**Two-wheel robot kit for learning Arduino**

**Who and why**
- Schools, clubs and beginners who want to solder, build and program a small robot in one project.
- It steers by its two driven wheels, turns on the spot, avoids obstacles, follows light, obeys a handheld remote, beeps and blinks.
- Learners should see the drives and wiring at work.

**Use**
- Indoors, on tabletops and smooth hard floors.
- At least 0.25 m/s on the level; climbs a 10° ramp with a shield fitted.
- Detects obstacles ahead from 5 cm to 2 m.
- A sudden start or reversal must not tip it over.

**Size and mass**
- At most 110 mm long, 90 mm wide and 85 mm high.
- At most 210 g with cells.

**Power**
- Household round cells, 4.8 V nominal when rechargeable; alkaline cells must work too.
- 2 hours at an average of 1.7 W.
- Reversed cells or a wrong battery connection must do no harm.

**Must fit**
- One Uno-pattern shield of up to 30 g: socket rows 48.26 mm apart, 2.54 mm pitch, 4.06 mm gap in the digital row. A hand may press it home with 50 N.
- The usual six-way serial programming cable, 2.54 mm pitch: GND, CTS, VCC, TX, RX, DTR. The wheels must stay still while it is plugged in.

**Making and cost**
- 1,500 kits a year.
- Parts cost up to €15 a kit, without cells.
- We are a small electronics-kit maker. We can pay for a few simple moulds, for pieces up to 70 mm across.
- The buyer has a soldering iron, a screwdriver and small spanners.

## Design

## What the brief asks in numbers

Positions are from the middle of the axle.

- **Mass:** servos 18 g, wheels 21, populated board 22, rangefinder 9, plates and brackets 34, caster 8, fasteners and switch 23, holder and cells 53: 188 g. A kit may come out lighter, at about 165 g; I size for 188 g.
- **Ramp with shield:** 0.218 kg × 9.81 × sin 10° × 30 mm = 0.011 N m, or 0.0056 per wheel. Doubling that for speeding up gives 0.011 N m per wheel.
- **Hand on the shield:** 50 N, shared by both socket rows, anywhere from 19.8 mm ahead of the axle to 19.8 mm behind it.
- **Energy:** 1.7 W × 2 h = 3.4 Wh.

## Drives and cells within 210 g

| Choice | Option | Result |
|---|---|---|
| Drive | Plain hobby gearmotors, about 30 g each | 42 g more, 230 g in all; also need a driver |
| | **9 g continuous-rotation servos** | driver built in; 0.15 N m stall, 100 rpm |
| Cells | Four AA, about 27 g each | 62 g more, 250 g in all |
| | **Four AAA, 11.5 g each** | 4.8 V × 0.75 Ah = 3.6 Wh |
| Holder | Behind the deck | about 140 mm long |
| | In a layer of its own | adds 15.5 mm, 89 mm high |
| | **Under the lower plate** | uses the space between the wheels |

At 100 rpm, 0.25 m/s needs a 48 mm wheel. That would leave the 12.5 mm deep holder only about 2 mm off the floor. A 60 mm wheel leaves 8.25 mm and gives π × 0.06 × 100/60 = 0.31 m/s. Run opposite ways, the wheels turn the robot on the spot.

Wheel encoders would drive straighter, but I leave them out to serve the €15 aim.

## A chassis without a big mould

A moulded tub would be over 80 mm long, past the 70 mm mould limit. Two laser-cut plates need no tooling, and clear acrylic shows the works.

The servos lie on their sides between the plates, bottoms facing, with an 8.8 mm channel between them for their leads. They are 12.2 mm thick and the plates stand 12.5 mm apart, so the plates alone would leave them 0.3 mm loose. Each servo therefore sits in a 5 mm acetal bracket and is screwed through its ears. The bracket is tabbed into the lower plate and screwed to both plates.

## Keeping the nose down

A swivelling wheel needs room to swing round at each reversal. A captive 11 mm ball, 42 mm ahead of the axle, does not.

I estimate the centre of mass 10.5 mm ahead of the axle. The ball then carries 1.84 N × 10.5/42 = 0.46 N, and the moment that holds the nose down is only 0.019 N m. Each tyre carries 0.69 N and can pass about 0.02 N m at a friction of 1, so a hard start can lift the nose.

Each bracket therefore has a leg that ends 6 mm above the floor. The legs touch at about 13° and then support the robot some 24 mm behind the axle.

## Wheel torque and the overhung output

| | Per wheel |
|---|---|
| Needed on the ramp, speeding up | 0.011 N m |
| Servo, running / stalled | 0.05 / 0.15 N m |
| Tyre slips at about | 0.02 N m |

The tyre slips before the servo stalls. The wheel's middle overhangs the middle of the servo's plain bushing by 4.9 mm. Play there lets the wheels lean by perhaps 2.5°, which moves the rim 1.3 mm. The gap to the plates is 3 mm.

## Deck on three bolts

The deck is both controller board and top plate. It stands on nuts and washers 4.8 mm above the upper plate. With 50 N in the middle of its 60.2 mm span, the stress is 50 × 60.2/4 ÷ (54 × 1.6²/6) = 33 MPa and the sag about 0.6 mm. FR4 bears over 300 MPa, but this sum leaves out bending about the single rear bolt, which is still to be worked out.

The programming header hangs 4.6 mm below the deck. A slot in the upper plate keeps the two from touching.

## One header for battery and cable

The battery plug and the programming cable share one six-way header, so only one can be on. Battery plus uses the CTS way, which uploading doesn't need; the ways follow the cable's order at 2.54 mm pitch, so it fits. The cable's 5 V reaches only the logic, so the wheels stay dead.

A wall on the header stops an inverted plug. An 8.7 mm notch in the upper plate guides the 8.1 mm plug onto the right pins. A transistor blocks the pack if all four cells are reversed. With only one reversed, 3 − 1 = 2 cells' voltage still gets past it, and the other three charge that cell, which can leak or burst. A slotted guard, 0.8 mm thick, is therefore glued over each of the holder's plus contacts. The contact's stud is 0.3 mm high, so it lies 0.8 − 0.3 = 0.5 mm deep. A cell's plus knob, at least 0.8 mm long and at most 3.8 mm wide, reaches it through the 4.8 mm slot; a flat minus end wider than the slot doesn't. IEC 60086-2 allows a minus face only 4.3 mm wide, though, and one that stands proud could reach the stud: the slot must become narrower than that. The cells keep their places, so the holder needs no more room.

A 1.6 A resettable fuse sits on the holder's plus lug, ahead of the switch. The servos run on the battery rail. A plain step-up converter can't lower the 4 × 1.6 = 6.4 V of fresh alkaline cells. A TPS63061, which steps both up and down but may cost more, is therefore meant to hold the logic at 5 V, with its own 0.35 A fuse. It takes 2.5 to 12 V; its diode drops about 0.4 V, so the cells' 3 to 6.4 V reach it as 2.6 to 6 V. Logic and shield draw 5 V × 0.21 A = 1.05 W. At 2.6 V and 80% efficiency that is 0.5 A, well below the 2 A it can switch.

## Pieces and how they are made

| Piece | Material | Process | What it asks of the shape |
|---|---|---|---|
| Deck | FR4, 1.6 mm | two-layer board | flat outline, drilled holes |
| Lower and upper plate | acrylic, 3 mm | laser | flat; rounded or relieved inside corners |
| Servo bracket, 2 | acetal, 5 mm | laser, then drilled in a jig | flat profile, five pilot holes |
| Wheel, 2 | ABS | injection mould | draft both ways from mid-width; gate under the tyre |
| Tyre, 2 | silicone | compression mould | parts in mid-tread |
| Caster cup | acetal | injection mould | two slides for its windows |
| Caster cap | PA6 | injection mould | parts at the top of its barbs, no slides |
| Contact guard, 4 | FR4, 0.8 mm | routed board without copper | flat outline, round-ended slot |

The four moulds are all for pieces of 60 mm or less.

**Bought:** servos, HC-SR04 rangefinder, ATmega328P, infrared receiver, photoresistors, battery holder, switch, fuses, connectors, ball and fasteners. An ultrasonic rangefinder rated for 2 to 400 cm covers the required range.

## Leads

The servo leads run forward between the servos, are tied, and turn up just ahead of the plates into keyed plugs under the deck. The battery leads rise through one hole at the rear. No wire crosses a moving joint.

## Building and servicing

1. Fit caster, switch and front bolts to the lower plate. Tapped spacers clamp the bolts, which then stand as studs.
2. Screw each servo, already trimmed to a standstill, into its bracket and fit the bracket.
3. Fit the holder, its contact guards already glued, then fuse and leads.
4. Add the upper plate with its short rear bolt, which leaves the underside free for the holder.
5. Fit the soldered deck, then plugs, wheels, rangefinder and cells.

Cells change from below. The caster cup pulls off for cleaning.

## Check against the brief

| Target | Verdict |
|---|---|
| 110 × 90 × 85 mm | Met: about 98 × 79 × 74 with wheel lean, stretched tyres and the battery lead's loop |
| 210 g | Met: 188 g by adding up; weigh the first kit |
| 0.25 m/s | Met at 4.8 V: 0.31 × (1 − 0.011/0.15) = 0.29 m/s even at the ramp's torque |
| 10° ramp with shield | Torque met, 0.011 of 0.05 N m; a hard start there lifts the nose, to be tested |
| No tipping over | To be tested: the legs meet the floor at 13°, but a hard reversal may carry the nose slightly past that |
| Obstacles, 5 cm to 2 m | Met by the sensor's rating for tall obstacles; close up, things well below its 63 mm height can be missed; how low has to be tried, and the rangefinder lowered or tilted if need be |
| Light, remote, sound, lights | Met but for sound: photoresistors, infrared receiver and LEDs; the buzzer has a place on the board, but isn't in the model yet |
| 4.8 V, alkaline too | Missed with fresh alkaline cells: their 6.4 V exceeds the 6 V that the servos are sold for, so servos rated for it must be found, or their supply limited to 6 V. The converter's range covers both kinds of cell, but it has to be run from 3 to 6.4 V on the first board |
| 2 h at 1.7 W | To be tested: 3.6 Wh ÷ 1.7 W = 2.1 h, and only with new, full 750 mAh cells |
| Reversed cells, misplaced plug | Not met yet: the guards are meant to keep a reversed cell 0.5 mm off its plus contact, but their slot has to be narrowed, then their glue and cells of several makes have to be tried; the rest on the first board |
| Uno shield, 30 g | Partly met: sockets of 8 + 8 and 6 + 6 ways stand in the Uno's places, but the shield must end behind the rangefinder's pins, and the later Uno's extra pins (IOREF, SDA, SCL) find no socket. A rangefinder further forward and sockets of 10 + 8 and 8 + 6 ways are needed |
| 50 N press | To be tested: the deck is worked out only for a press in mid-span. A press on one corner, the upper plate at the rear bolt, at up to 50 × 58/60.2 = 48 N, and the servo outputs, at 25 N each, are unproven. A press behind the axle tips the robot onto its legs |
| Wheels still on the cable | To be tested on the first board: the circuit is meant to keep the cable's 5 V from the servos |
| Works visible | Partly met: clear plates show the drives at a slant, but deck and battery holder hide them from straight above and below; please tell me whether that view is enough |
| €15 | Not costed, which must be done before moulds are ordered; served by untooled plates, standard servos with leads to order and a stock holder |
| Moulds up to 70 mm | Size met: 60 mm at most. Whether four moulds, one with two slides, are still "a few simple" ones is your decision |
| Buyer's tools | Met only if the deck comes with the parts underneath already reflowed, the battery and servo leads come crimped, the contact guards come glued and the servos come trimmed |

Trade-offs I accept, except the second, which stays open:
- Without encoders, straight running depends on trimming.
- Only four pins hold the rangefinder, and a knock at full speed can bend them. Its board needs a support, which isn't in the model yet.
- The caster cup clears the floor by 2.5 mm, which suits smooth floors only.

No kit should be sold until two trials are passed: cells of several makes put in both ways round, for safety, and converter and servos run on fresh alkaline cells once the excess voltage is dealt with, because you asked for those to work.

design.py (build123d, millimetres) builds the pieces and their assembly, and ends with product, the parts list, where each made piece names the folder of its shop programs. Its other words: bodies: what moves as one, the first standing still; joins: how the copies of a body hold; joints: a tree, each at 0 in the pose drawn; holds_by: the pair that keeps a setting, or hand, or load; stops: copies that meet at the end of a range; rolls: how it runs on the floor; cables: drawn only; order: each copy with the way it comes from, and how far; show: about six seconds of the product at work; along: threaded on before the wire is fixed; in_place: wound, tied or threaded where it sits; carries: the load of its use; yearly: how many are made in a year; spec: the ratings, loads, sizes and flows of such a product; drives: what moves each axis; tools: tool points with their payload. Part 1 of 2:

FILE: design.py
"""Two-wheel Arduino teaching robot: a controller deck over two clear plates that clasp two micro servos.

x points to the rear, y to the robot's right, z up; the origin is on the floor under the middle of the axle.
"""
from math import cos, radians, sin, tan

from build123d import *


DRAFT = 1
ON_FLOOR = (Align.CENTER, Align.CENTER, Align.MIN)
HANGING = (Align.CENTER, Align.CENTER, Align.MAX)
REARWARD = (Align.MIN, Align.CENTER, Align.CENTER)

# Wheel and tyre; z runs outward from the inner face
WHEEL_D, WHEEL_W, WHEEL_Y = 60, 8, 30
RIM_D, RIM_BORE, RIM_LEDGE = 53, 49.8, 0.5
RIM_RIB_D, RIM_RIB_W, RIB_FLANK = 55, 2, 0.3  # keeps the tyre on
WHEEL_PARTING = WHEEL_W / 2
HUB_D, HUB_FACE, HUB_BACK = 19, 6.8, 2.2
HUB_WALL, HUB_SKIRT, ROOT_R, ROOT_CORE_R = 2, 1.2, 0.4, 8.4
HUB_BOSS_D, HUB_BOSS_END = 8, 1.6
HUB_HOLE_D, HUB_HOLE_R, HUB_HOLE_ANGLE = 2.8, 6.2, 55
HUB_RECESS_D, HUB_SCREW_SEAT, HUB_SCREW_HOLE = 5, 5.6, 2.4
SPOKES, SPOKE_W, SPOKE_BACK_AT_RIM, SPOKE_ROOT_R = 5, 5.2, 3.6, 0.8
SPOKE_SLOT_W, SPOKE_SLOT_FROM, SPOKE_SLOT_TO, SPOKE_SLOT_R = 2.8, 11, 22.5, 1
LEFT_WHEEL_TURN, RIGHT_WHEEL_TURN = 0, -58
TYRE_STRETCH, TYRE_SHOULDER_R = 1.2, 0.9
TREAD_RIBS, TREAD_W, TREAD_DEPTH, TREAD_RIB_ROOT, TREAD_RIB_TIP = 192, 6, 0.4, 0.62, 0.5
AXLE_Z = WHEEL_D / 2

# 9 g continuous-rotation servo in the SG90 case; z runs along the output from the case's bottom
SERVO_L, SERVO_T, SERVO_H, SERVO_NOSE = 22.5, 12.2, 22.7, 5.9
SERVO_TOWER_D, SERVO_TOWER_TOP, SERVO_PIN_BOSS_D = 11.6, 26.7, 5.4
SERVO_SEAMS = (4.5, 19.2)  # bottom cover and gear cover
EAR_Z, EAR_T, EAR_SPAN, EAR_PITCH = 15.9, 2.5, 32.2, 27.8
LEAD_EXIT_Z, LEAD_EXIT_L = 2.6, 0.6
SPLINE_D, SPLINE_ROOT_D, SPLINE_TEETH, SPLINE_TOP = 4.8, 4.3, 21, 29.9  # micro servo spline 21T
SPLINE_GRIP, SPLINE_PLAY = 2.7, 0.04
BUSH_DEPTH, SPLINE_PILOT_D, SPLINE_PILOT_DEPTH = 4, 1.7, 6
SERVO_MID = SERVO_NOSE - SERVO_L / 2
SERVO_Y = WHEEL_Y + HUB_BOSS_END + SPLINE_GRIP - SPLINE_TOP
EAR_HOLES = [(SERVO_MID + side * EAR_PITCH / 2, 0) for side in (-1, 1)]

# Fasteners: thread, length, head diameter, head height; thread, across flats, height
BOLT, WHEEL_SCREW, NUT = (4, 30, 8, 3.1), (2.2, 6.5, 4.2, 1.8), (4, 7, 3.2)
CASTER_SCREW, SMALL_SCREW = (3, 8, 5.6, 2.4), (2, 8, 4, 1.6)
REAR_BOLT = (4, 14, 7, 2.8)  # hexagon head, which a spanner holds from behind between the plates
BRACKET_SCREW, SCREW_FLANGE = (2, 8, 3.6, 1.8), (5, 0.5)  # tapping screw, and the diameter and thickness of its washer head
SMALL_NUT, LOCK_COLLAR = (2, 4, 1.6), (3.8, 3.2, 0.6)  # nylon-insert nut and its collar's foot, top and height
BOLT_WASHER, CASTER_WASHER, SMALL_WASHER = (4.3, 9, 0.8), (3.2, 7, 0.5), (2.2, 5, 0.3)  # bore, outside, thickness
M4_HOLE, M3_HOLE, M2_HOLE = 4.3, 3.2, 2.2
SPACER_FLATS, SPACER_H = 7, 12.5  # tapped M4 right through
TOP_NUT_TURNS = (30, 0, 25)

# Plan shared by deck and plates
FRONT, REAR, WIDTH, FRONT_R = -48.5, 22.3, 54, 7
TAIL, TAIL_LEFT, TAIL_RIGHT, TAIL_SLANT, REAR_R = 26.3, -21.7, 10.8, 2.5, 1
BOLT_FRONT_X, BOLT_Y, BOLT_REAR_X = -38.2, 19.7, 22
FRONT_BOLTS = [(BOLT_FRONT_X, -BOLT_Y), (BOLT_FRONT_X, BOLT_Y)]
BOLTS = [*FRONT_BOLTS, (BOLT_REAR_X, 0)]

# Acrylic plates
PLATE_T, CORNER_R = 3, 1.5
LOWER_REAR, TONGUE_END, SKID_PLAY = 26, 35.5, 0.4  # the tongue between the skids carries the switch
NOTCH_W, NOTCH_MOUTH_R = 31, 0.8
NOTCH_END, NOTCH_R = -30, 4
UPPER_TAIL, PLUG_GUIDE_PLAY, HEADER_PLAY = 28, 0.6, 1
TAB_PLAY, SLOT_PLAY, RELIEF_R = 0.3, 0.5, 0.5  # along and across the slots; the second takes the sheet's tolerance
WIRE_HOLE_X, WIRE_HOLE_Y, WIRE_HOLE_D = 26.5, -9.5, 4  # for the battery's leads
LOWER_TOP = AXLE_Z - SPACER_H / 2
LOWER_Z = LOWER_TOP - PLATE_T
UPPER_Z = LOWER_TOP + SPACER_H
UPPER_TOP = UPPER_Z + PLATE_T

# Servo brackets, whose legs are the tail skids
BRACKET_T, BRACKET_FRONT, BRACKET_TOP_END, BRACKET_WINDOW, WINDOW_R = 5, -26.5, 24.5, 23, 0.8
BRACKET_TAB, TAB_H, TAB_LEAD_IN = 29, 2.8, 0.5
SKID_X, SKID_W, SKID_LIFT, SKID_ROOT_R = 30, 4, 6, 1  # the skids meet the floor when the nose has risen 13 degrees
TOP_SCREW_XS, FOOT_SCREW_X, PILOT_D, PILOT_DEPTH = (-23, 12.3), 23, 1.6, 6
BRACKET_Y = SERVO_Y + EAR_Z - BRACKET_T / 2
TOP_SCREWS = [(x, side * BRACKET_Y) for side in (-1, 1) for x in TOP_SCREW_XS]
FOOT_SCREWS = [(FOOT_SCREW_X, side * BRACKET_Y) for side in (-1, 1)]

# Ball caster; z from the floor
CASTER_X, CASTER_TURN = -42, 51
BALL_D, BALL_PLAY = 11, 0.25
CUP_D, CUP_BOTTOM, CUP_TOP, CUP_EDGE_R = 16, 2.5, 12.5, 1.2
CUP_BORE, CUP_LEDGE, CUP_MOUTH = 14, 8.6, 10.3
WINDOW_W, WINDOW_FROM, WINDOW_TO = 3, 7, 10.7
CAP_PLAY, CAP_FLATS, CAP_TOP, CAP_BOSS_D, GUSSET_T = 0.1, 13.2, 13, 8, 1.2
BARB_W, BARB_CATCH, BARB_TOP, BARB_BACK = 2.6, 0.35, WINDOW_TO - 0.4, 0.25
ARM_T, ARM_GAP, ARM_ANGLE, GUSSET_TURN = 0.9, 1, 45, 35  # the spring arms that carry the barbs
INSERT_D, INSERT_L, INSERT_HOLE_DEPTH = 4, 4, 7  # heat-set insert M3
CUP_INSIDE = [(CUP_MOUTH / 2, CUP_BOTTOM), (CUP_MOUTH / 2, CUP_BOTTOM + 0.4), (BALL_D / 2 + BALL_PLAY, BALL_D / 2 - 1.4),
              (BALL_D / 2 + BALL_PLAY + 0.1, CUP_LEDGE), (CUP_BORE / 2, CUP_LEDGE), (CUP_BORE / 2 + 0.05, CUP_TOP - 0.5), (CUP_BORE / 2 + 0.35, CUP_TOP)]

# Stock flat battery holder for four IEC R03 (AAA) cells, at its largest usual size; z runs down from the lower plate
HOLDER_FRONT, HOLDER_L, HOLDER_W, HOLDER_CORNER_R = -33.3, 53, 48, 5
HOLDER_H, HOLDER_WALL, HOLDER_SCREW_PITCH = 12.5, 1.4, 27
CELL_D, CELL_L, CELL_PITCH, CELL_BED_D = 10.3, 44.3, 11.5, 10.6
CLIP_L, CLIP_PAST_AXIS = 10, 2.3
CONTACT_T, CONTACT_W, STUD_H, LUG_L = 0.3, 7, 0.3, 1.5
EYELET_D, EYELET_HEAD_D, EYELET_HEAD_T = 2, 3.2, 0.15
GUARD_T, GUARD_W, GUARD_SLOT = 0.8, 9, 4.8  # a cell's plus knob is at least 0.8 long and at most 3.8 wide
HOLDER_X = HOLDER_FRONT + HOLDER_L / 2
CELL_DROP = HOLDER_WALL + CELL_BED_D / 2 + 0.05
HOLDER_ROOM = HOLDER_L - 2 * HOLDER_WALL
SPRING_L = HOLDER_ROOM - CELL_L - 2 * CONTACT_T - STUD_H
CELL_YS = [(k - 1.5) * CELL_PITCH for k in range(4)]
HOLDER_SCREWS = [(HOLDER_X + side * HOLDER_SCREW_PITCH / 2, 0) for side in (-1, 1)]

# Panel slide switch under the lower plate's tongue; its knob stands up through it, clear behind the deck
SWITCH_X, SWITCH_Y, SWITCH_PITCH, SWITCH_TRAVEL = 30.5, 3.5, 15, 3
SWITCH_W, SWITCH_L, SWITCH_H, SWITCH_FLANGE_L, SWITCH_FLANGE_T = 5.8, 10.6, 5.5, 19.5, 0.5
KNOB, KNOB_L, SWITCH_COLLAR = 3, 8, (3, 1.5)  # the collars are tapped M2
SWITCH_LUG, SWITCH_LUG_PITCH = (1.5, 0.4, 2.5), 3
SWITCH_SCREWS = [(SWITCH_X, SWITCH_Y + side * SWITCH_PITCH / 2) for side in (-1, 1)]
SWITCH_LUG_Z = LOWER_Z - SWITCH_H - SWITCH_LUG[2] / 2

# Radial resettable fuse, soldered from the holder's plus lug to the switch
FUSE, FUSE_PITCH, FUSE_X, FUSE_Y = (3, 12, 8.9), 5, 24, 2
LUG_X, LUG_Z = HOLDER_FRONT + HOLDER_L + LUG_L / 2, LOWER_Z - CELL_DROP

# Deck, and the centre of each part's pads on it
DECK_T, PITCH, PIN, LEAD, LEAD_OUT = 1.6, 2.54, 0.64, 0.5, 1.2
PIN_HOLE, LED_HOLE, LEAD_HOLE = 1, 0.9, 0.8
SOLDER_D, SOLDER_H = 2.1, 1
DECK_Z = UPPER_TOP + NUT[2] + 2 * BOLT_WASHER[2]
DECK_TOP = DECK_Z + DECK_T
UNO_ROW_Y, UNO_LAST_X, UNO_DIGITAL_GAP = 9.5 * PITCH, 19.8, 1.6 * PITCH  # Arduino Uno shield pattern
CHIP_AT, CHIP_ROWS = (-4.3, -7.8), 3 * PITCH  # DIP-28
CRYSTAL_AT, DISC_CAPS_AT, FILM_CAP_AT = (-2.2, 4.6), [(-4.3, 11.2), (0.8, 11.2)], (4.6, -15.7)
GREEN_LED_AT, YELLOW_LED_AT, RECEIVER_AT = (5.8, 12.5), (12.4, 12.5), (17.8, 11.4)
BUZZER_AT, BUTTON_AT = (-32.7, 0), (23.2, -16.4)
FRONT_RESISTOR_XS, FRONT_RESISTOR_Y = (-31.9, -26.8), 16.5
LED_RESISTOR_AT, RESET_RESISTOR_AT = (13.3, 5.1), (-4.5, -15.7)
SPARE_HOLES_AT, SERIAL_AT, SONAR_SOCKET_AT = (-18.6, 18.2), (17.2, -5 * PITCH), (-43.6, 0)
EYE_X, EYE_Y = -44.3, 18.7
SERVO_HEADER_X, SERVO_HEADER_Y = -45.5, 10.3  # their mouths, under the deck

# Parts that stand on the deck; z from its top
CHIP_L, CHIP_W, CHIP_H, CHIP_LIFT, LEG_T, LEG_SHOULDER = 34.6, 6.8, 3.3, 0.5, 0.25, 1.5
CHIP_SOCKET_L, CHIP_SOCKET_W, CHIP_SOCKET_H, LEG_GRIP = 35.5, 10, 4.5, 2.8
FILM_CAP, FILM_CAP_PITCH = (7.2, 2.5, 6.5), 5
LED_D, LED_FLANGE_D, LED_H, LED_LEAD, LED_LIFT = 3, 3.8, 5.2, 4, 1
RECEIVER, RECEIVER_LIFT, LENS_D = (3.6, 6, 7.2), 2.8, 4.4
BUTTON, BUTTON_SPAN, BUTTON_KEY, BUTTON_TRAVEL = (3.6, 6, 1.8), 8.4, (1.3, 2.8, 0.8), 0.25
BUTTON_COLLAR = (2.4, 4.2, 0.3)
EYE_D, EYE_FLATS, EYE_T, EYE_Z, EYE_REACH = 5.1, 4.3, 1.8, 2.6, 2.4
SOCKET_H, SOCKET_GRIP = 8.5, 5

# Programming and battery header under the deck, with its plug: KK 2510
HEADER_DROP, HEADER_PIN_L, PLUG_GAP = 3.1, 9, 2.8
HEADER_BASE, HEADER_WALL = (2.4, 4.6), (6, 0.9)  # length and depth under the deck
POWER_PLUG, POWER_PLUG_ROOF, PLUG_RIB = (12.8, 8.1, 4.8), 1.8, (0.8, 0.3)
CRIMP, CRIMP_L, CRIMP_FROM, CONTACT_GRIP = 1.5, 11, 0.8, 0.02
POWER_PLUG_X, POWER_PLUG_Y, PLUG_Z = SERIAL_AT[0] + PLUG_GAP, SERIAL_AT[1] + 1.5 * PITCH, DECK_Z - HEADER_DROP

# Servo headers and plugs: JST S3B-PH-SM4-TB and PHR-3
PH_PITCH, PH_PIN, PH_DROP, PH_TAIL, PH_PLAY = 2, 0.5, 2.5, 2.6, 0.2
PH_HEADER, PH_NOSE, PH_FLANGE = (6, 9.9, 5.5), (5, 6.8, 3.4), (1.9, 7.8, 4.5)
PH_KEY_W, PH_CRIMP, PH_CRIMP_L, PH_GRIP = 3, 1.3, 5.4, 3.4

# Wires and their tie
WIRE_D, WIRE_BEND_R = 1.1, 3.4
TIE_X, TIE_W, TIE_T, TIE_BUNDLE, TIE_HEAD = -26.5, 2.5, 1, (2.7, 4), (4.5, 4.5, 3.5)

# Rangefinder HC-SR04; origin in the middle of its board's front face
SONAR_W, SONAR_H, SONAR_T, SONAR_HOLE_D, SONAR_HOLE_IN = 43, 20, 1.4, 1.8, 1.7
SONAR_PIN_REACH, SONAR_PIN_Z, SONAR_LIFT = 4.1, -8, -1
CAN_D, CAN_L, CAN_PITCH, MESH_D, MESH_SUNK, MESH_T = 16, 12, 25.4, 13.2, 0.4, 0.4
SONAR_CRYSTAL, SONAR_CRYSTAL_Z = (10, 3.7, 3.4), 7.4
SONAR_CHIP, SONAR_CHIP_YS = (1.5, 3.9, 8.7), (-16, -9, 16)
SONAR_X = SONAR_SOCKET_AT[0] - SONAR_PIN_REACH - SONAR_T
SONAR_Z = DECK_TOP + SOCKET_H + SONAR_LIFT + SONAR_H / 2


def row(count, centre=(0, 0), along="y", pitch=PITCH):
    """Evenly spaced points about a centre."""
    steps = [(k - (count - 1) / 2) * pitch for k in range(count)]
    return [(centre[0] + s, centre[1]) if along == "x" else (centre[0], centre[1] + s) for s in steps]


def chip_pins(centre=(0, 0)):
    return [p for middle in row(2, centre, pitch=CHIP_ROWS) for p in row(14, middle, "x")]


def shield_sockets(ways):
    """Middles of the shield's sockets: eight-way digital ones on the right, six-way power and analog ones on the left; D0 and A5 lie at the rear."""
    side, gap = (1, UNO_DIGITAL_GAP) if ways == 8 else (-1, 2 * PITCH)
    rear = UNO_LAST_X - (ways - 1) / 2 * PITCH
    return [(x, side * UNO_ROW_Y) for x in (rear, rear - (ways - 1) * PITCH - gap)]


def shield_pins():
    return [p for ways in (8, 6) for middle in shield_sockets(ways) for p in row(ways, middle, "x")]


def header_pins():
    """DTR, TX, RX, the programming cable's 5 V, battery plus (in the way of CTS, which no upload uses) and ground."""
    return row(6, SERIAL_AT)


def bracket_pilots():
    """Mouth, direction and depth of each pilot hole in a servo bracket."""
    half, middle = SPACER_H / 2, BRACKET_T / 2
    return [*(((x, y, BRACKET_T), (0, 0, -1), BRACKET_T) for x, y in EAR_HOLES),
            *(((x, half, middle), (0, -1, 0), PILOT_DEPTH) for x in TOP_SCREW_XS), ((FOOT_SCREW_X, -half, middle), (0, 1, 0), PILOT_DEPTH)]


def slant(height):
    """How far a drafted wall leans over that height."""
    return height * tan(radians(DRAFT))


def spline_points(play=0.0):
    step = 180 / SPLINE_TEETH
    radii = [(SPLINE_D + play) / 2, (SPLINE_ROOT_D + play) / 2]
    return [(radii[k % 2] * cos(radians(k * step)), radii[k % 2] * sin(radians(k * step))) for k in range(2 * SPLINE_TEETH)]


# ---------------------------------------------------------------- made pieces

def make_deck():
    """The bare board, with the holes of the parts that are pieces of their own."""
    half = WIDTH / 2
    with BuildPart() as deck:
        with BuildSketch() as plan:
            Polygon((FRONT, -half), (REAR, -half), (REAR, TAIL_LEFT - TAIL_SLANT), (TAIL, TAIL_LEFT), (TAIL, TAIL_RIGHT),
                    (REAR, TAIL_RIGHT + TAIL_SLANT), (REAR, half), (FRONT, half), align=None)
            fillet(plan.vertices().group_by(Axis.X)[0], FRONT_R)
            fillet(plan.vertices().filter_by_position(Axis.X, REAR - 0.1, REAR + 0.1), REAR_R)
            with Locations(*BOLTS):
                Circle(M4_HOLE / 2, mode=Mode.SUBTRACT)
            with Locations(*row(5, SPARE_HOLES_AT, "x"), *row(4, SONAR_SOCKET_AT), *header_pins(), *shield_pins()):
                Circle(PIN_HOLE / 2, mode=Mode.SUBTRACT)
            with Locations(*row(2, GREEN_LED_AT), *row(2, YELLOW_LED_AT), *row(3, RECEIVER_AT)):
                Circle(LED_HOLE / 2, mode=Mode.SUBTRACT)
            with Locations(*chip_pins(CHIP_AT), *row(2, FILM_CAP_AT, "x", FILM_CAP_PITCH), *row(2, (EYE_X, -EYE_Y)), *row(2, (EYE_X, EYE_Y))):
                Circle(LEAD_HOLE / 2, mode=Mode.SUBTRACT)
        extrude(amount=DECK_T)
    return deck.part


def make_lower_plate():
    half, tongue = WIDTH / 2, BRACKET_Y - BRACKET_T / 2 - SKID_PLAY
    slot_l, slot_w = BRACKET_TAB + TAB_PLAY, BRACKET_T + SLOT_PLAY
    with BuildPart() as plate:
        with BuildSketch() as plan:
            Polygon((FRONT, -half), (LOWER_REAR, -half), (LOWER_REAR, -tongue), (TONGUE_END, -tongue), (TONGUE_END, tongue),
                    (LOWER_REAR, tongue), (LOWER_REAR, half), (FRONT, half), align=None)
            fillet(plan.vertices().group_by(Axis.X)[0], FRONT_R)
            fillet(plan.vertices().filter_by_position(Axis.X, 0, TONGUE_END + 1), CORNER_R)
            with Locations(*row(2, (SERVO_MID, 0), pitch=2 * BRACKET_Y)):  # slots for the brackets' tabs, with corner reliefs
                Rectangle(slot_l, slot_w, mode=Mode.SUBTRACT)
                with GridLocations(slot_l - RELIEF_R, slot_w - RELIEF_R, 2, 2):
                    Circle(RELIEF_R, mode=Mode.SUBTRACT)
            with Locations(*FRONT_BOLTS):
                Circle(M4_HOLE / 2, mode=Mode.SUBTRACT)
            with Locations((CASTER_X, 0)):
                Circle(M3_HOLE / 2, mode=Mode.SUBTRACT)
            with Locations(*HOLDER_SCREWS, *SWITCH_SCREWS, *FOOT_SCREWS):
                Circle(M2_HOLE / 2, mode=Mode.SUBTRACT)
            with Locations((WIRE_HOLE_X, WIRE_HOLE_Y)):
                Circle(WIRE_HOLE_D / 2, mode=Mode.SUBTRACT)
            with Locations((SWITCH_X, SWITCH_Y)):
                RectangleRounded(KNOB + 0.8, KNOB + SWITCH_TRAVEL + 0.8, RELIEF_R, mode=Mode.SUBTRACT)
        extrude(amount=PLATE_T)
    return plate.part


def make_upper_plate():
    half, guide_w = WIDTH / 2, POWER_PLUG[1] + PLUG_GUIDE_PLAY
    guide_side, header_end = POWER_PLUG_Y + guide_w / 2, SERIAL_AT[1] - 3 * PITCH
    with BuildPart() as plate:
        with BuildSketch() as plan:
            Polygon((FRONT, -half), (REAR, -half), (REAR, TAIL_LEFT - TAIL_SLANT), (UPPER_TAIL, TAIL_LEFT + TAIL_SLANT), (UPPER_TAIL, TAIL_RIGHT - TAIL_SLANT),
                    (REAR, TAIL_RIGHT + TAIL_SLANT), (REAR, half), (FRONT, half), align=None)
            fillet(plan.vertices().group_by(Axis.X)[0], FRONT_R)
            with Locations((UPPER_TAIL, POWER_PLUG_Y)):  # the battery plug's belly runs in this notch, so it goes on no other pins
                Rectangle(2 * (UPPER_TAIL - POWER_PLUG_X), guide_w, mode=Mode.SUBTRACT)
            with Locations((POWER_PLUG_X - HEADER_BASE[0] / 2, guide_side)):  # the header's base hangs over this slot, so the deck rests on its bolts alone
                Rectangle(HEADER_BASE[0] + 2 * HEADER_PLAY, guide_side - header_end + HEADER_PLAY, align=(Align.CENTER, Align.MAX), mode=Mode.SUBTRACT)
            fillet(plan.vertices().filter_by_position(Axis.X, 0, UPPER_TAIL + 1), CORNER_R)
            with Locations((FRONT, 0)):  # the servo plugs hang in this notch
                RectangleRounded(2 * (NOTCH_END - FRONT), NOTCH_W, NOTCH_R, mode=Mode.SUBTRACT)
            fillet(plan.vertices().group_by(Axis.X)[0].filter_by_position(Axis.Y, -NOTCH_W / 2 - 0.1, NOTCH_W / 2 + 0.1), NOTCH_MOUTH_R)
            with Locations(*BOLTS):
                Circle(M4_HOLE / 2, mode=Mode.SUBTRACT)
            with Locations(*TOP_SCREWS):
                Circle(M2_HOLE / 2, mode=Mode.SUBTRACT)
        extrude(amount=PLATE_T)
    return plate.part


def bracket_outline():
    """x as in the robot, y up from the axle."""
    half, skid_front, skid_back = SPACER_H / 2, SKID_X - SKID_W / 2, SKID_X + SKID_W / 2
    heel = SKID_LIFT + SKID_W / 2 - AXLE_Z
    with BuildSketch() as outline:
        with Locations((SERVO_MID, -half)):
            Rectangle(BRACKET_TAB, 2 * TAB_H)
        chamfer(outline.vertices().group_by(Axis.Y)[0], TAB_LEAD_IN)
        Polygon((BRACKET_FRONT, half), (BRACKET_FRONT, -half), (skid_front, -half), (skid_front, heel), (skid_back, heel), (skid_back, -half),
                (BRACKET_TOP_END, half), align=None)
        with Locations((SKID_X, heel)):
            Circle(SKID_W / 2)
        corners = [(skid_front, -half), (skid_back, -half), (BRACKET_TOP_END, half)]
        fillet([outline.vertices().sort_by_distance(corner)[0] for corner in corners], SKID_ROOT_R)
        with Locations((SERVO_MID, half)):  # open at the top, so the servo goes in with its lead
            RectangleRounded(BRACKET_WINDOW, 2 * SPACER_H, WINDOW_R, mode=Mode.SUBTRACT)
    return outline.sketch


def make_servo_bracket():
    """A cradle for the servo, tabbed into the lower plate and screwed to both plates; its leg hangs behind the axle as a skid."""
    outline = bracket_outline()
    with BuildPart() as bracket:
        extrude(outline, amount=BRACKET_T)
        for mouth, way, depth in bracket_pilots():
            with Locations(Plane(mouth, z_dir=way)):
                Cylinder(PILOT_D / 2, depth, align=ON_FLOOR, mode=Mode.SUBTRACT)
    return bracket.part


def make_wheel():
    mid, rim, bore, hub, boss = WHEEL_PARTING, RIM_D / 2, RIM_BORE / 2, HUB_D / 2, HUB_BOSS_D / 2
    web, skirt, rib, recess = HUB_FACE - HUB_WALL, hub - HUB_SKIRT, RIM_RIB_W / 2, HUB_RECESS_D / 2
    with BuildSketch() as openings:  # the windows between the spokes, and each spoke's slot
        Circle(bore - RIM_LEDGE)
        Circle(hub, mode=Mode.SUBTRACT)
        with PolarLocations(bore / 2, SPOKES):
            Rectangle(bore, SPOKE_W, mode=Mode.SUBTRACT)
        fillet(openings.vertices(), SPOKE_ROOT_R)
        with PolarLocations((SPOKE_SLOT_TO + SPOKE_SLOT_FROM) / 2, SPOKES):
            RectangleRounded(SPOKE_SLOT_TO - SPOKE_SLOT_FROM, SPOKE_SLOT_W, SPOKE_SLOT_R)
    with BuildPart() as wheel:
        # boss, hub cored from behind, a disc that grows shallower outward, and the rim with the tyre's rib
        with BuildSketch(Plane.XZ) as section:
            Polygon((0, HUB_BOSS_END), (boss, HUB_BOSS_END), (boss + slant(web - HUB_BOSS_END), web), (skirt - slant(web - HUB_BACK), web), (skirt, HUB_BACK),
                    (hub + 2 * SPOKE_ROOT_R, HUB_BACK), (bore, SPOKE_BACK_AT_RIM), (bore + slant(mid), 0), (rim - slant(mid), 0), (rim, mid - rib),
                    (RIM_RIB_D / 2, mid - rib + RIB_FLANK), (RIM_RIB_D / 2, mid + rib - RIB_FLANK), (rim, mid + rib), (rim - slant(mid), WHEEL_W),
                    (bore + slant(WHEEL_W - HUB_FACE), WHEEL_W), (bore, HUB_FACE), (recess + slant(HUB_FACE - HUB_SCREW_SEAT), HUB_FACE),
                    (recess, HUB_SCREW_SEAT), (0, HUB_SCREW_SEAT), align=None)
            fillet(section.vertices().filter_by(lambda v: abs(v.Y - web) < 0.01 and v.X > boss), ROOT_R)
            fillet(section.vertices().filter_by(lambda v: abs(v.X - bore) < 0.001), ROOT_R)
        revolve(axis=Axis.Z)
        for z in (0, WHEEL_W):  # drafted from both faces to the parting
            with BuildSketch(Plane.XY.offset(z)):
                add(openings.sketch)
            extrude(amount=mid, dir=(0, 0, mid - z), taper=DRAFT, mode=Mode.SUBTRACT)
        with BuildSketch(Plane.XY.offset(HUB_BACK)):  # the spokes' roots are cored too
            with PolarLocations(ROOT_CORE_R, SPOKES):
                Circle(SPOKE_SLOT_W / 2)
        extrude(amount=web - HUB_BACK - ROOT_R, taper=DRAFT, mode=Mode.SUBTRACT)
        with BuildSketch(Plane.XY.offset(HUB_BOSS_END)):
            Polygon(*spline_points(SPLINE_PLAY), align=None)
        extrude(amount=SPLINE_GRIP, mode=Mode.SUBTRACT)
        with Locations((0, 0, HUB_BOSS_END)):  # lead-in
            Cone(SPLINE_D / 2 + 0.3, SPLINE_ROOT_D / 2 - 0.1, 0.65, align=ON_FLOOR, mode=Mode.SUBTRACT)
        with BuildSketch():
            Circle(HUB_SCREW_HOLE / 2)
            with PolarLocations(HUB_HOLE_R, 2, HUB_HOLE_ANGLE):
                Circle(HUB_HOLE_D / 2)
        extrude(amount=WHEEL_W, mode=Mode.SUBTRACT)
    return wheel.part


def make_tyre():
    """Bore and groove are moulded under the rim's size, so that the tyre grips."""
    # drawn as moulded: stretched on the rim, the tread grows by up to 1 across
    mid, seat, carcass = WHEEL_W / 2, (RIM_D - TYRE_STRETCH) / 2, WHEEL_D / 2 - TREAD_DEPTH
    groove, rib, lead_in = (RIM_RIB_D - TYRE_STRETCH) / 2, RIM_RIB_W / 2, TYRE_STRETCH / 2
    with BuildPart() as tyre:
        with BuildSketch(Plane.XZ) as section:
            Polygon((seat, lead_in), (seat + lead_in, 0), (carcass, 0), (carcass, WHEEL_W), (seat + lead_in, WHEEL_W), (seat, WHEEL_W - lead_in), (seat, mid + rib),
                    (groove, mid + rib - RIB_FLANK), (groove, mid - rib + RIB_FLANK), (seat, mid - rib), align=None)
            fillet(section.vertices().group_by(Axis.X)[-1], TYRE_SHOULDER_R)
        revolve(axis=Axis.Z)
        with BuildSketch(Plane.XY.offset(mid)):
            with PolarLocations(WHEEL_D / 2, TREAD_RIBS):
                root = -TREAD_DEPTH - 0.1
                Polygon((0, -TREAD_RIB_TIP / 2), (0, TREAD_RIB_TIP / 2), (root, TREAD_RIB_ROOT / 2), (root, -TREAD_RIB_ROOT / 2), align=None)
        extrude(amount=TREAD_W / 2, both=True)
    return tyre.part


def make_caster_cup():
    with BuildPart() as cup:
        with BuildSketch(Plane.XZ) as section:
            Polygon((CUP_D / 2, CUP_TOP), *CUP_INSIDE[::-1], (CUP_D / 2 - slant(CUP_TOP - CUP_BOTTOM), CUP_BOTTOM), align=None)
            fillet(section.vertices().group_by(Axis.Y)[0].sort_by(Axis.X)[-1], CUP_EDGE_R)
            fillet(section.vertices().sort_by_distance((CUP_BORE / 2, CUP_LEDGE))[0], ROOT_R)
        revolve(axis=Axis.Z)
        with Locations((0, 0, WINDOW_FROM)):
            Box(2 * CUP_D, WINDOW_W, WINDOW_TO - WINDOW_FROM, align=ON_FLOOR, mode=Mode.SUBTRACT)
    return cup.part


def make_caster_cap():
    """Its barbs sit on spring arms: the cup pushes on with about 5 N, and pulls off with about 20 N for cleaning the ball."""
    plug, boss, tip = CUP_BORE / 2 - CAP_PLAY, CAP_BOSS_D / 2, CUP_BORE / 2 + BARB_CATCH
    seat_r, gap_r = BALL_D / 2 + BALL_PLAY, plug - ARM_T - ARM_GAP / 2
    with BuildPart() as barbs:  # two, ramped on both sides
        with BuildSketch(Plane.XZ):
            Polygon((0, CUP_LEDGE), (plug - 0.1, CUP_LEDGE), (tip, BARB_TOP - 0.3), (tip, BARB_TOP), (plug - 0.1, BARB_TOP + BARB_BACK), (0, BARB_TOP + BARB_BACK), align=None)
        revolve(axis=Axis.Z)
        Box(CUP_D, BARB_W, LOWER_Z, align=ON_FLOOR, mode=Mode.INTERSECT)
    with BuildSketch() as gap:  # runs behind an arm from its root, and out past its barb
        SlotArc(Edge.make_circle(gap_r, start_angle=-ARM_ANGLE + 5, end_angle=ARM_ANGLE), ARM_GAP)
        with Locations((0, BARB_W / 2 + ARM_GAP / 2)):
            Rectangle(CUP_D, CUP_D, align=(Align.MIN, Align.MIN), mode=Mode.SUBTRACT)
        with Locations(((gap_r ** 2 - (BARB_W / 2 + ARM_GAP / 2) ** 2) ** 0.5 + plug / 2, BARB_W / 2 + ARM_GAP / 2)):
            SlotCenterToCenter(plug, ARM_GAP)
    with BuildPart() as cap:
        with BuildSketch(Plane.XZ):
            Polygon((0, CUP_LEDGE), (plug - 0.3, CUP_LEDGE), (plug, CUP_LEDGE + 0.3), (plug, BARB_TOP), (plug - slant(CUP_TOP - BARB_TOP), CUP_TOP), (boss + 0.6, CAP_TOP),
                    (boss + slant(LOWER_Z - CAP_TOP), CAP_TOP + 0.5), (boss, LOWER_Z), (0, LOWER_Z), align=None)
        revolve(axis=Axis.Z)
        Box(CUP_D, CAP_FLATS, LOWER_Z, align=ON_FLOOR, mode=Mode.INTERSECT)  # flats keep the gate's scar off the cup
        add(barbs.part)
        with BuildSketch():
            with PolarLocations(0, 2):
                add(gap.sketch)
        extrude(amount=CAP_TOP, mode=Mode.SUBTRACT)
        # four gussets that also bear on the plate
        with BuildSketch(Plane.XY.offset(CUP_TOP - 0.2)):
            Rectangle(CAP_FLATS - 1, GUSSET_T, rotation=GUSSET_TURN)
            Rectangle(GUSSET_T, CAP_FLATS - 1, rotation=GUSSET_TURN)
        extrude(amount=LOWER_Z - CUP_TOP + 0.2, taper=DRAFT)
        with Locations((0, 0, BALL_D - seat_r)):
            Sphere(seat_r, mode=Mode.SUBTRACT)
        with Locations((0, 0, LOWER_Z)):
            Cylinder(INSERT_D / 2, INSERT_HOLE_DEPTH, align=HANGING, mode=Mode.SUBTRACT)
    return cap.part


def make_contact_guard():
    """It lets a cell's plus knob through to the stud and holds a flat minus end off; the slot opens along x, where the cell comes in."""
    with BuildPart() as guard:
        with BuildSketch():
            Rectangle(CONTACT_W, GUARD_W)
            Circle(GUARD_SLOT / 2, mode=Mode.SUBTRACT)
            Rectangle(CONTACT_W, GUARD_SLOT, align=(Align.MIN, Align.CENTER), mode=Mode.SUBTRACT)
        extrude(amount=GUARD_T)
    return guard.part


# ---------------------------------------------------------------- bought units

def make_servo_case():
    with BuildPart() as case:
        with BuildSketch():
            with Locations((SERVO_MID, 0)):
                RectangleRounded(SERVO_L, SERVO_T, 0.8)
        extrude(amount=SERVO_H)
        for z in SERVO_SEAMS:
            with BuildSketch(Plane.XY.offset(z)):
                with Locations((SERVO_MID, 0)):
                    Rectangle(SERVO_L + 1, SERVO_T + 1)
                    RectangleRounded(SERVO_L - 0.4, SERVO_T - 0.4, 0.6, mode=Mode.SUBTRACT)
            extrude(amount=0.2, mode=Mode.SUBTRACT)
        # gear tower and the boss of the gear pin
        with BuildSketch(Plane.XY.offset(SERVO_H)):
            Circle(SERVO_TOWER_D / 2)
            with Locations((-SERVO_TOWER_D / 2, 0)):
                Circle(SERVO_PIN_BOSS_D / 2)
        extrude(amount=SERVO_TOWER_TOP - SERVO_H)
        chamfer(case.edges().group_by(Axis.Z)[-1], 0.3)
        # slotted ears
        with BuildSketch(Plane.XY.offset(EAR_Z)):
            with Locations((SERVO_MID, 0)):
                RectangleRounded(EAR_SPAN, SERVO_T - 0.2, 0.8)
            with Locations(*EAR_HOLES):
                Circle(M2_HOLE / 2, mode=Mode.SUBTRACT)
            with Locations(*row(2, (SERVO_MID, 0), "x", EAR_SPAN)):
                Rectangle(EAR_SPAN - EAR_PITCH, 1.1, mode=Mode.SUBTRACT)
        extrude(amount=EAR_T)
        with Locations((0, 0, SERVO_TOWER_TOP)):  # the output's bushing
            Cylinder(SPLINE_D / 2 + 0.05, BUSH_DEPTH, align=HANGING, mode=Mode.SUBTRACT)
        with Locations((SERVO_MID, 0, 0)):  # wells of the four case screws
            with GridLocations(SERVO_L - 3.4, SERVO_T - 3.4, 2, 2):
                Cylinder(1.1, 1.2, align=ON_FLOOR, mode=Mode.SUBTRACT)
        Cylinder(1.5, 2, align=ON_FLOOR, mode=Mode.SUBTRACT)  # way to the neutral trimmer
        with Locations((SERVO_NOSE, 0, LEAD_EXIT_Z)):  # mouth of the lead
            Box(2 * LEAD_EXIT_L, 4, 1.6, mode=Mode.SUBTRACT)
    return case.part


def make_servo_output():
    with BuildPart() as output:
        with Locations((0, 0, SERVO_TOWER_TOP - BUSH_DEPTH)):
            Cylinder(SPLINE_D / 2, BUSH_DEPTH + 0.2, align=ON_FLOOR)
        with BuildSketch(Plane.XY.offset(SERVO_TOWER_TOP)):
            Polygon(*spline_points(), align=None)
        extrude(amount=SPLINE_TOP - SERVO_TOWER_TOP)
        with Locations((0, 0, SPLINE_TOP)):
            Cylinder(SPLINE_PILOT_D / 2, SPLINE_PILOT_DEPTH, align=HANGING, mode=Mode.SUBTRACT)
    return output.part


def make_power_plug():
    """A three-way crimp housing; its mouths lie at x = 0, their axes on z = 0, and the wires enter at its far end."""
    length, width, height = POWER_PLUG
    with BuildPart() as plug:
        with Locations((0, 0, POWER_PLUG_ROOF)):
            Box(length, width, height, align=(Align.MIN, Align.CENTER, Align.MAX))
            with Locations(*row(2, pitch=width - PLUG_RIB[0])):  # ribs that run along the header's wall
                Box(length, *PLUG_RIB, align=(Align.MIN, Align.CENTER, Align.MIN))
        chamfer(plug.edges().filter_by(Axis.X).group_by(Axis.Z)[0], 0.4)
        with Locations(*row(3)):
            Box(length, PIN_HOLE, PIN_HOLE, align=REARWARD, mode=Mode.SUBTRACT)
            with Locations((CRIMP_FROM, 0, 0)):
                Box(CRIMP_L, CRIMP, CRIMP, align=REARWARD, mode=Mode.SUBTRACT)
                Box(length, WIRE_D + 0.1, WIRE_D + 0.1, align=REARWARD, mode=Mode.SUBTRACT)
            with Locations((length / 2, 0, POWER_PLUG_ROOF - height)):  # latch windows
                Box(3, 1.2, 0.6, mode=Mode.SUBTRACT)
    return plug.part


def make_servo_plug():
    """Its mouths lie at x = 0, their axes on z = 0; the rib underneath runs in the header's keyway."""
    (nose_l, _, nose_h), (flange_l, _, flange_h) = PH_NOSE, PH_FLANGE
    with BuildPart() as plug:
        Box(*PH_NOSE, align=REARWARD)
        chamfer(plug.edges().group_by(Axis.X)[0], 0.3)
        with Locations((0, 0, nose_h / 2)):
            with Locations((1, 0, 0)):
                Box(nose_l, PH_KEY_W, flange_h, align=(Align.MIN, Align.CENTER, Align.MAX))
            with Locations((nose_l, 0, 0)):
                Box(*PH_FLANGE, align=(Align.MIN, Align.CENTER, Align.MAX))
        with Locations(*row(3, pitch=PH_PITCH)):
            Box(nose_l, PH_PIN + 0.3, PH_PIN + 0.3, align=REARWARD, mode=Mode.SUBTRACT)
            with Locations((CRIMP_FROM, 0, 0)):
                Box(PH_CRIMP_L, PH_CRIMP, PH_CRIMP, align=REARWARD, mode=Mode.SUBTRACT)
                Box(nose_l + flange_l, WIRE_D + 0.1, WIRE_D + 0.1, align=REARWARD, mode=Mode.SUBTRACT)
    return plug.part


def make_crimp_contact(size, length, pin, grip):
    with BuildPart() as contact:
        Box(length, size, size, align=REARWARD)
        Box(grip, pin - CONTACT_GRIP, pin - CONTACT_GRIP, align=REARWARD, mode=Mode.SUBTRACT)
    return contact.part


def make_power_contact():
    return make_crimp_contact(CRIMP, CRIMP_L, PIN, HEADER_PIN_L - PLUG_GAP)


def make_servo_contact():
    return make_crimp_contact(PH_CRIMP, PH_CRIMP_L, PH_PIN, PH_GRIP)


def make_serial_header():
    """It hangs under the deck (z = 0). The battery plug, turned over, meets its wall; the programming cable's flat socket passes under it."""
    under_deck = (Align.MAX, Align.CENTER, Align.MAX)
    with BuildPart() as header:
        with Locations((PLUG_GAP, 0, 0)):
            Box(HEADER_BASE[0], 6 * PITCH, HEADER_BASE[1], align=under_deck)
        with Locations((PLUG_GAP + HEADER_WALL[0], 0, 0)):
            Box(HEADER_WALL[0], 6 * PITCH, HEADER_WALL[1], align=under_deck)
        chamfer(header.edges().group_by(Axis.X)[-1].sort_by(Axis.Z)[0], 0.4)
        with Locations(*((x, y, -HEADER_DROP) for x, y in row(6))):
            Box(PLUG_GAP, PIN, PIN, align=REARWARD, mode=Mode.SUBTRACT)
    return header.part


def make_servo_header():
    """A shroud that hangs under the deck (z = 0), its mouth at x = 0, with a keyway in its outer wall."""
    (length, _, height), (nose_l, nose_w, nose_h) = PH_HEADER, PH_NOSE
    under_deck = (Align.MIN, Align.CENTER, Align.MAX)
    with BuildPart() as header:
        Box(*PH_HEADER, align=under_deck)
        with Locations((0, 0, -PH_DROP)):
            Box(nose_l, nose_w + PH_PLAY, nose_h + PH_PLAY, align=REARWARD, mode=Mode.SUBTRACT)
            Box(nose_l, PH_KEY_W + PH_PLAY, height, align=under_deck, mode=Mode.SUBTRACT)
            with Locations(*row(3, pitch=PH_PITCH)):
                Box(length, PH_PIN, PH_PIN, align=REARWARD, mode=Mode.SUBTRACT)
        with BuildSketch(Plane.YZ):  # lead-in
            with Locations((0, -PH_DROP)):
                Rectangle(nose_w + PH_PLAY + 0.6, nose_h + PH_PLAY + 0.6)
        extrude(amount=0.4, taper=45, mode=Mode.SUBTRACT)
    return header.part


def make_servo_pin():
    """In the header's coordinates: out through its back, up to the deck, and along it as a solder tail."""
    tip, back = PH_NOSE[0] - PH_GRIP, PH_HEADER[0]
    with BuildPart() as pin:
        with Locations((tip, 0, -PH_DROP)):
            Box(back + PH_PIN - tip, PH_PIN, PH_PIN, align=REARWARD)
        with Locations((back, 0, 0)):
            Box(PH_PIN, PH_PIN, PH_DROP, align=(Align.MIN, Align.CENTER, Align.MAX))
            Box(PH_TAIL, PH_PIN, PH_PIN, align=(Align.MIN, Align.CENTER, Align.MAX))
    return pin.part


def make_header_pin():
    with BuildPart() as pin:
        with Locations((0, 0, DECK_T + LEAD_OUT)):
            Box(PIN, PIN, DECK_T + LEAD_OUT + HEADER_DROP + PIN / 2, align=HANGING)
        with Locations((0, 0, -HEADER_DROP)):
            Box(HEADER_PIN_L, PIN, PIN, align=REARWARD)
    return pin.part


def make_solder_joint():
    """The bead round a header pin on top of the deck."""
    with BuildPart() as bead:
        Cylinder(SOLDER_D / 2, SOLDER_H, align=ON_FLOOR)
        fillet(bead.edges().group_by(Axis.Z)[-1], 0.8 * SOLDER_H)
        Box(PIN, PIN, SOLDER_H, align=ON_FLOOR, mode=Mode.SUBTRACT)
    return bead.part


def make_pin_socket(ways):
    with BuildPart() as socket:
        Box(PITCH, ways * PITCH + 0.4, SOCKET_H, align=ON_FLOOR)
        with Locations(*row(ways)):
            Box(PIN, 0.4, DECK_T + LEAD_OUT, align=HANGING)
            with Locations((0, 0, SOCKET_H)):
                Box(PIN - CONTACT_GRIP, PIN - CONTACT_GRIP, SOCKET_GRIP + 0.5, align=HANGING, mode=Mode.SUBTRACT)
        with BuildSketch(Plane.XY.offset(SOCKET_H)):  # funnels
            with Locations(*row(ways)):
                Rectangle(1.8, 1.8)
        extrude(amount=0.7, dir=(0, 0, -1), taper=35, mode=Mode.SUBTRACT)
    return socket.part


def make_sonar_socket():
    return make_pin_socket(4)


def make_digital_socket():
    return make_pin_socket(8)


def make_analog_socket():
    return make_pin_socket(6)


def make_chip_socket():
    with BuildPart() as socket:
        Box(CHIP_SOCKET_L, CHIP_SOCKET_W, CHIP_SOCKET_H, align=ON_FLOOR)
        with Locations((0, 0, CHIP_SOCKET_H)):
            Box(CHIP_SOCKET_L, 4.6, 2, align=HANGING, mode=Mode.SUBTRACT)
        with GridLocations(16, 0, 2, 1):
            Box(13, 4.6, CHIP_SOCKET_H, align=ON_FLOOR, mode=Mode.SUBTRACT)
        with Locations(*chip_pins()):
            Box(LEAD, 0.3, DECK_T + LEAD_OUT, align=HANGING)
            with Locations((0, 0, CHIP_SOCKET_H)):
                Box(1.7, 1.5, 0.6, align=HANGING, mode=Mode.SUBTRACT)
                Box(LEAD - CONTACT_GRIP, LEG_T - CONTACT_GRIP, LEG_GRIP + 0.4, align=HANGING, mode=Mode.SUBTRACT)
    return socket.part


def make_controller_legs():
    """The lead frame of the DIP-28; z = 0 is the socket's top."""
    bend = CHIP_LIFT + CHIP_H / 2
    with BuildPart() as legs:
        with Locations((0, 0, bend)):
            Box(13 * PITCH, 2, LEG_T)
            with Locations(*row(14, along="x")):
                Box(LEG_SHOULDER, CHIP_ROWS + LEG_T, LEG_T)
        with Locations(*chip_pins()):
            Box(LEG_SHOULDER, LEG_T, bend, align=ON_FLOOR)
            Box(LEG_SHOULDER, LEG_T, 0.6, align=HANGING)
            Box(LEAD, LEG_T, LEG_GRIP, align=HANGING)
    return legs.part


def make_controller():
    legs, top = make_controller_legs(), CHIP_LIFT + CHIP_H
    with BuildPart() as chip:
        with BuildSketch(Plane.XY.offset(CHIP_LIFT + CHIP_H / 2)):
            Rectangle(CHIP_L, CHIP_W)
        extrude(amount=CHIP_H / 2, both=True, taper=6)
        with Locations((0, 0, top)):
            with Locations((CHIP_L / 2, 0)):  # notch at the pin 1 end
                Cylinder(1.2, 1, align=HANGING, mode=Mode.SUBTRACT)
            with Locations((CHIP_L / 2 - 1.6, CHIP_W / 2 - 1.4)):
                Cylinder(0.6, 0.3, align=HANGING, mode=Mode.SUBTRACT)
            with GridLocations(CHIP_L - 9, 0, 2, 1):  # ejector marks
                Cylinder(0.9, 0.15, align=HANGING, mode=Mode.SUBTRACT)
        add(legs, mode=Mode.SUBTRACT)
    return chip.part


def make_film_capacitor():
    with BuildPart() as capacitor:
        Box(*FILM_CAP, align=ON_FLOOR)
        fillet(capacitor.edges().filter_by(Axis.Z), 0.3)
        with Locations(*row(2, along="x", pitch=FILM_CAP_PITCH)):
            Cylinder(LEAD / 2, DECK_T + LEAD_OUT, align=HANGING)
    return capacitor.part


def make_led():
    with BuildPart() as led:
        Cylinder(LED_FLANGE_D / 2, 1, align=ON_FLOOR)
        Cylinder(LED_D / 2, LED_H, align=ON_FLOOR)
        fillet(led.edges().group_by(Axis.Z)[-1], LED_D / 2 - 0.1)
        with Locations(*row(2, along="x")):
            Box(LEAD, LEAD, LED_LEAD, align=HANGING)
    return led.part


def make_infrared_lens():
    with BuildPart() as lens:
        with Locations((RECEIVER[0] / 2, 0, RECEIVER_LIFT + RECEIVER[2] - LENS_D / 2 - 0.7)):
            Sphere(LENS_D / 2)
        split(bisect_by=Plane.YZ.offset(RECEIVER[0] / 2))
    return lens.part


def make_infrared_receiver():
    face, lens_z = RECEIVER[0] / 2, RECEIVER_LIFT + RECEIVER[2] - LENS_D / 2 - 0.7
    with BuildPart() as receiver:
        with Locations((face, 0, lens_z)):  # the shield's crossed straps over the lens
            for turn in (45, -45):
                with Locations(Rot(turn, 0, 0)):
                    Cylinder(LENS_D / 2 + 0.3, 0.7)
            Sphere(LENS_D / 2 + 0.05, mode=Mode.SUBTRACT)
        split(bisect_by=Plane.YZ.offset(face - 0.2))
        with BuildSketch(Plane.XY.offset(RECEIVER_LIFT)):
            RectangleRounded(RECEIVER[0], RECEIVER[1], 0.3)
        extrude(amount=RECEIVER[2])
        chamfer(receiver.faces().sort_by(Axis.Z)[-1].edges(), 0.2)
        with Locations(*((0, y, RECEIVER_LIFT) for _, y in row(2, pitch=RECEIVER[1]))):  # seams where the shield's flaps meet
            Box(0.2, 0.3, RECEIVER[2] - 0.6, align=ON_FLOOR, mode=Mode.SUBTRACT)
        with Locations(*((x, y, RECEIVER_LIFT) for x, y in row(3))):
            Box(0.4, LEAD, RECEIVER_LIFT + DECK_T + LEAD_OUT, align=HANGING)
    return receiver.part


def make_reset_button():
    with BuildPart() as button:
        Box(*BUTTON, align=ON_FLOOR)
        chamfer(button.edges().group_by(Axis.Z)[-1], 0.2)
        Box(1.2, BUTTON_SPAN, 0.3, align=ON_FLOOR)
        with Locations((0, 0, BUTTON[2])):
            Box(*BUTTON_COLLAR, align=ON_FLOOR)
        with Locations((0, 0, BUTTON[2] - 0.3)):  # the key's flange rides under the cover
            Box(BUTTON_KEY[0] + 0.9, BUTTON_KEY[1] + 0.9, 0.4 + BUTTON_TRAVEL, align=HANGING, mode=Mode.SUBTRACT)
            Box(BUTTON_KEY[0] + 0.1, BUTTON_KEY[1] + 0.1, 0.3 + BUTTON_COLLAR[2], align=ON_FLOOR, mode=Mode.SUBTRACT)
    return button.part


def make_reset_key():
    with BuildPart() as key:
        with Locations((0, 0, BUTTON[2] - 0.3)):
            Box(BUTTON_KEY[0] + 0.8, BUTTON_KEY[1] + 0.8, 0.4, align=HANGING)
            Box(BUTTON_KEY[0], BUTTON_KEY[1], BUTTON_KEY[2] + 0.3, align=ON_FLOOR)
    return key.part


def make_photoresistor():
    with BuildPart() as eye:
        with BuildSketch(Plane.YZ.offset(-EYE_REACH)):
            with Locations((0, EYE_Z)):
                Circle(EYE_D / 2)
                Rectangle(EYE_D + 1, EYE_FLATS, mode=Mode.INTERSECT)
        extrude(amount=-EYE_T)
    return eye.part


def make_photoresistor_lead():
    with BuildPart() as lead:
        with BuildLine(Plane.XZ) as path:
            FilletPolyline((0, -DECK_T - LEAD_OUT), (0, EYE_Z), (-EYE_REACH, EYE_Z), radius=0.8)
        with BuildSketch(Plane.XY.offset(-DECK_T - LEAD_OUT)):
            Circle(LEAD / 2)
        sweep(path=path.line)
    return lead.part


def make_sonar_board():
    with BuildPart() as board:
        with BuildSketch(Plane.YZ):
            RectangleRounded(SONAR_W, SONAR_H, 1)
            with GridLocations(SONAR_W - 2 * SONAR_HOLE_IN, SONAR_H - 2 * SONAR_HOLE_IN, 2, 2):
                Circle(SONAR_HOLE_D / 2, mode=Mode.SUBTRACT)
        extrude(amount=SONAR_T)
    return board.part


def make_sonar_can():
    with BuildPart() as can:
        Cylinder(CAN_D / 2, CAN_L, align=ON_FLOOR)
        fillet(can.edges().filter_by(GeomType.CIRCLE), 0.4)
        with Locations((0, 0, CAN_L)):
            Cylinder(MESH_D / 2, MESH_SUNK + MESH_T, align=HANGING, mode=Mode.SUBTRACT)
    return can.part


def make_sonar_mesh():
    with BuildPart() as mesh:
        with Locations((0, 0, CAN_L - MESH_SUNK)):
            Cylinder(MESH_D / 2, MESH_T, align=HANGING)
    return mesh.part


def make_sonar_crystal():
    length, width, height = SONAR_CRYSTAL
    with BuildPart() as crystal:
        with BuildSketch():
            SlotOverall(length, width, rotation=90)
        extrude(amount=height)
        fillet(crystal.edges().group_by(Axis.Z)[-1], 0.4)
        with BuildSketch():
            SlotOverall(length + 0.9, width + 0.9, rotation=90)
        extrude(amount=0.5)
    return crystal.part

def make_sonar_chip():
    with BuildPart() as chip:  # SO-14
        Box(*SONAR_CHIP, align=REARWARD)
        with Locations(*((0, 0, z) for _, z in row(7, pitch=PITCH / 2))):
            Box(0.5, SONAR_CHIP[1] + 2.1, 0.4, align=REARWARD)
    return chip.part


def make_sonar_header():
    """Its origin lies on the board's back, in the middle of the pin row."""
    drop = SONAR_H / 2 + SONAR_PIN_Z + SONAR_LIFT + SOCKET_GRIP
    with BuildPart() as header:
        Box(PITCH, 4 * PITCH, PITCH, align=REARWARD)
        with Locations(*row(4)):
            Box(SONAR_PIN_REACH + PIN / 2, PIN, PIN, align=REARWARD)
            with Locations((SONAR_PIN_REACH, 0, 0)):
                Box(PIN, PIN, drop, align=HANGING)
    return header.part


def make_battery_holder():
    clip_end = CELL_DROP + CLIP_PAST_AXIS
    with BuildPart() as holder:
        with BuildSketch(Plane.YZ) as section:
            Rectangle(HOLDER_W, HOLDER_H, align=(Align.CENTER, Align.MAX))
            fillet(section.vertices().group_by(Axis.Y)[0], HOLDER_CORNER_R)
        extrude(amount=HOLDER_L / 2, both=True)
        with Locations((0, 0, -clip_end)):
            Box(HOLDER_ROOM, HOLDER_W, HOLDER_H, align=HANGING, mode=Mode.SUBTRACT)
        # open bays on both sides of the middle band, whose beds reach past the cells' axes as clips
        with Locations(*((x, y, -HOLDER_WALL) for x, y in row(2, along="x", pitch=(HOLDER_ROOM + CLIP_L) / 2))):
            Box((HOLDER_ROOM - CLIP_L) / 2, 3 * CELL_PITCH + CELL_BED_D + 0.1, HOLDER_H, align=HANGING, mode=Mode.SUBTRACT)
        with Locations(*((0, y, -CELL_DROP) for y in CELL_YS)):
            Cylinder(CELL_BED_D / 2, CLIP_L, rotation=(0, 90, 0), mode=Mode.SUBTRACT)
            Cylinder(EYELET_D / 2, HOLDER_L, rotation=(0, 90, 0), mode=Mode.SUBTRACT)
        with Locations(*row(2, along="x", pitch=HOLDER_SCREW_PITCH)):
            Cylinder(M2_HOLE / 2, HOLDER_WALL, align=HANGING, mode=Mode.SUBTRACT)
    return holder.part


def make_contact(spring_y=None, stud_y=None):
    """A nickel strip on the holder's end wall (z = 0) with a conical spring, a stud or both; an end contact has a solder lug."""
    ends = [y for y in (spring_y, stud_y) if y is not None]
    with BuildPart() as contact:
        with BuildSketch():
            if len(ends) == 2:
                SlotCenterToCenter(CELL_PITCH, CONTACT_W, rotation=90)
            else:
                Circle(CONTACT_W / 2)
        extrude(amount=CONTACT_T)
        if spring_y is not None:
            with Locations((0, spring_y, CONTACT_T)):
                Cone(3.2, 2, SPRING_L, align=ON_FLOOR)
                Cone(2.7, 1.5, SPRING_L, align=ON_FLOOR, mode=Mode.SUBTRACT)
        if stud_y is not None:
            with Locations((0, stud_y, CONTACT_T)):
                Cylinder(2, STUD_H, align=ON_FLOOR)
        with Locations(*((0, y, -HOLDER_WALL) for y in ends)):  # eyelets through the wall
            Cylinder(EYELET_D / 2, HOLDER_WALL, align=ON_FLOOR)
            Cylinder(EYELET_HEAD_D / 2, EYELET_HEAD_T, align=HANGING)
            if len(ends) == 1:
                Box(EYELET_D, CONTACT_T, LUG_L, align=HANGING)
    return contact.part


def make_link_contact():
    return make_contact(CELL_PITCH / 2, -CELL_PITCH / 2)


def make_minus_contact():
    return make_contact(spring_y=0)


def make_plus_contact():
    return make_contact(stud_y=0)


def make_cell():
    with BuildPart() as cell:
        Cylinder(CELL_D / 2, CELL_L - 1.2, align=ON_FLOOR)
        chamfer(cell.edges().filter_by(GeomType.CIRCLE), 0.4)
        Cylinder(1.85, CELL_L, align=ON_FLOOR)
    return cell.part


def make_switch_body():
    with BuildPart() as switch:
        with BuildSketch():
            RectangleRounded(SWITCH_W, SWITCH_FLANGE_L, 1)
        extrude(amount=SWITCH_FLANGE_T)
        with Locations(*row(2, pitch=SWITCH_PITCH)):
            Cylinder(SWITCH_COLLAR[0] / 2, SWITCH_COLLAR[1], align=ON_FLOOR)
            Cylinder(SMALL_SCREW[0] / 2, SWITCH_COLLAR[1], align=ON_FLOOR, mode=Mode.SUBTRACT)
        Box(SWITCH_W, SWITCH_L, SWITCH_H, align=ON_FLOOR)
        Box(KNOB + 0.2, KNOB + SWITCH_TRAVEL + 0.2, SWITCH_FLANGE_T, align=ON_FLOOR, mode=Mode.SUBTRACT)
        with Locations((0, 0, SWITCH_FLANGE_T)):
            Box(KNOB + 1.3, 2 * KNOB + SWITCH_TRAVEL, 3.1, align=ON_FLOOR, mode=Mode.SUBTRACT)
        with Locations(*((x, y, SWITCH_H) for x, y in row(3, pitch=SWITCH_LUG_PITCH))):
            Box(*SWITCH_LUG, align=ON_FLOOR)
    return switch.part


def make_switch_knob():
    with BuildPart() as knob:
        with Locations((0, 0, SWITCH_FLANGE_T)):
            Box(KNOB + 1.2, 2 * KNOB, 3, align=ON_FLOOR)
            Box(KNOB, KNOB, KNOB_L + SWITCH_FLANGE_T, align=HANGING)
    return knob.part
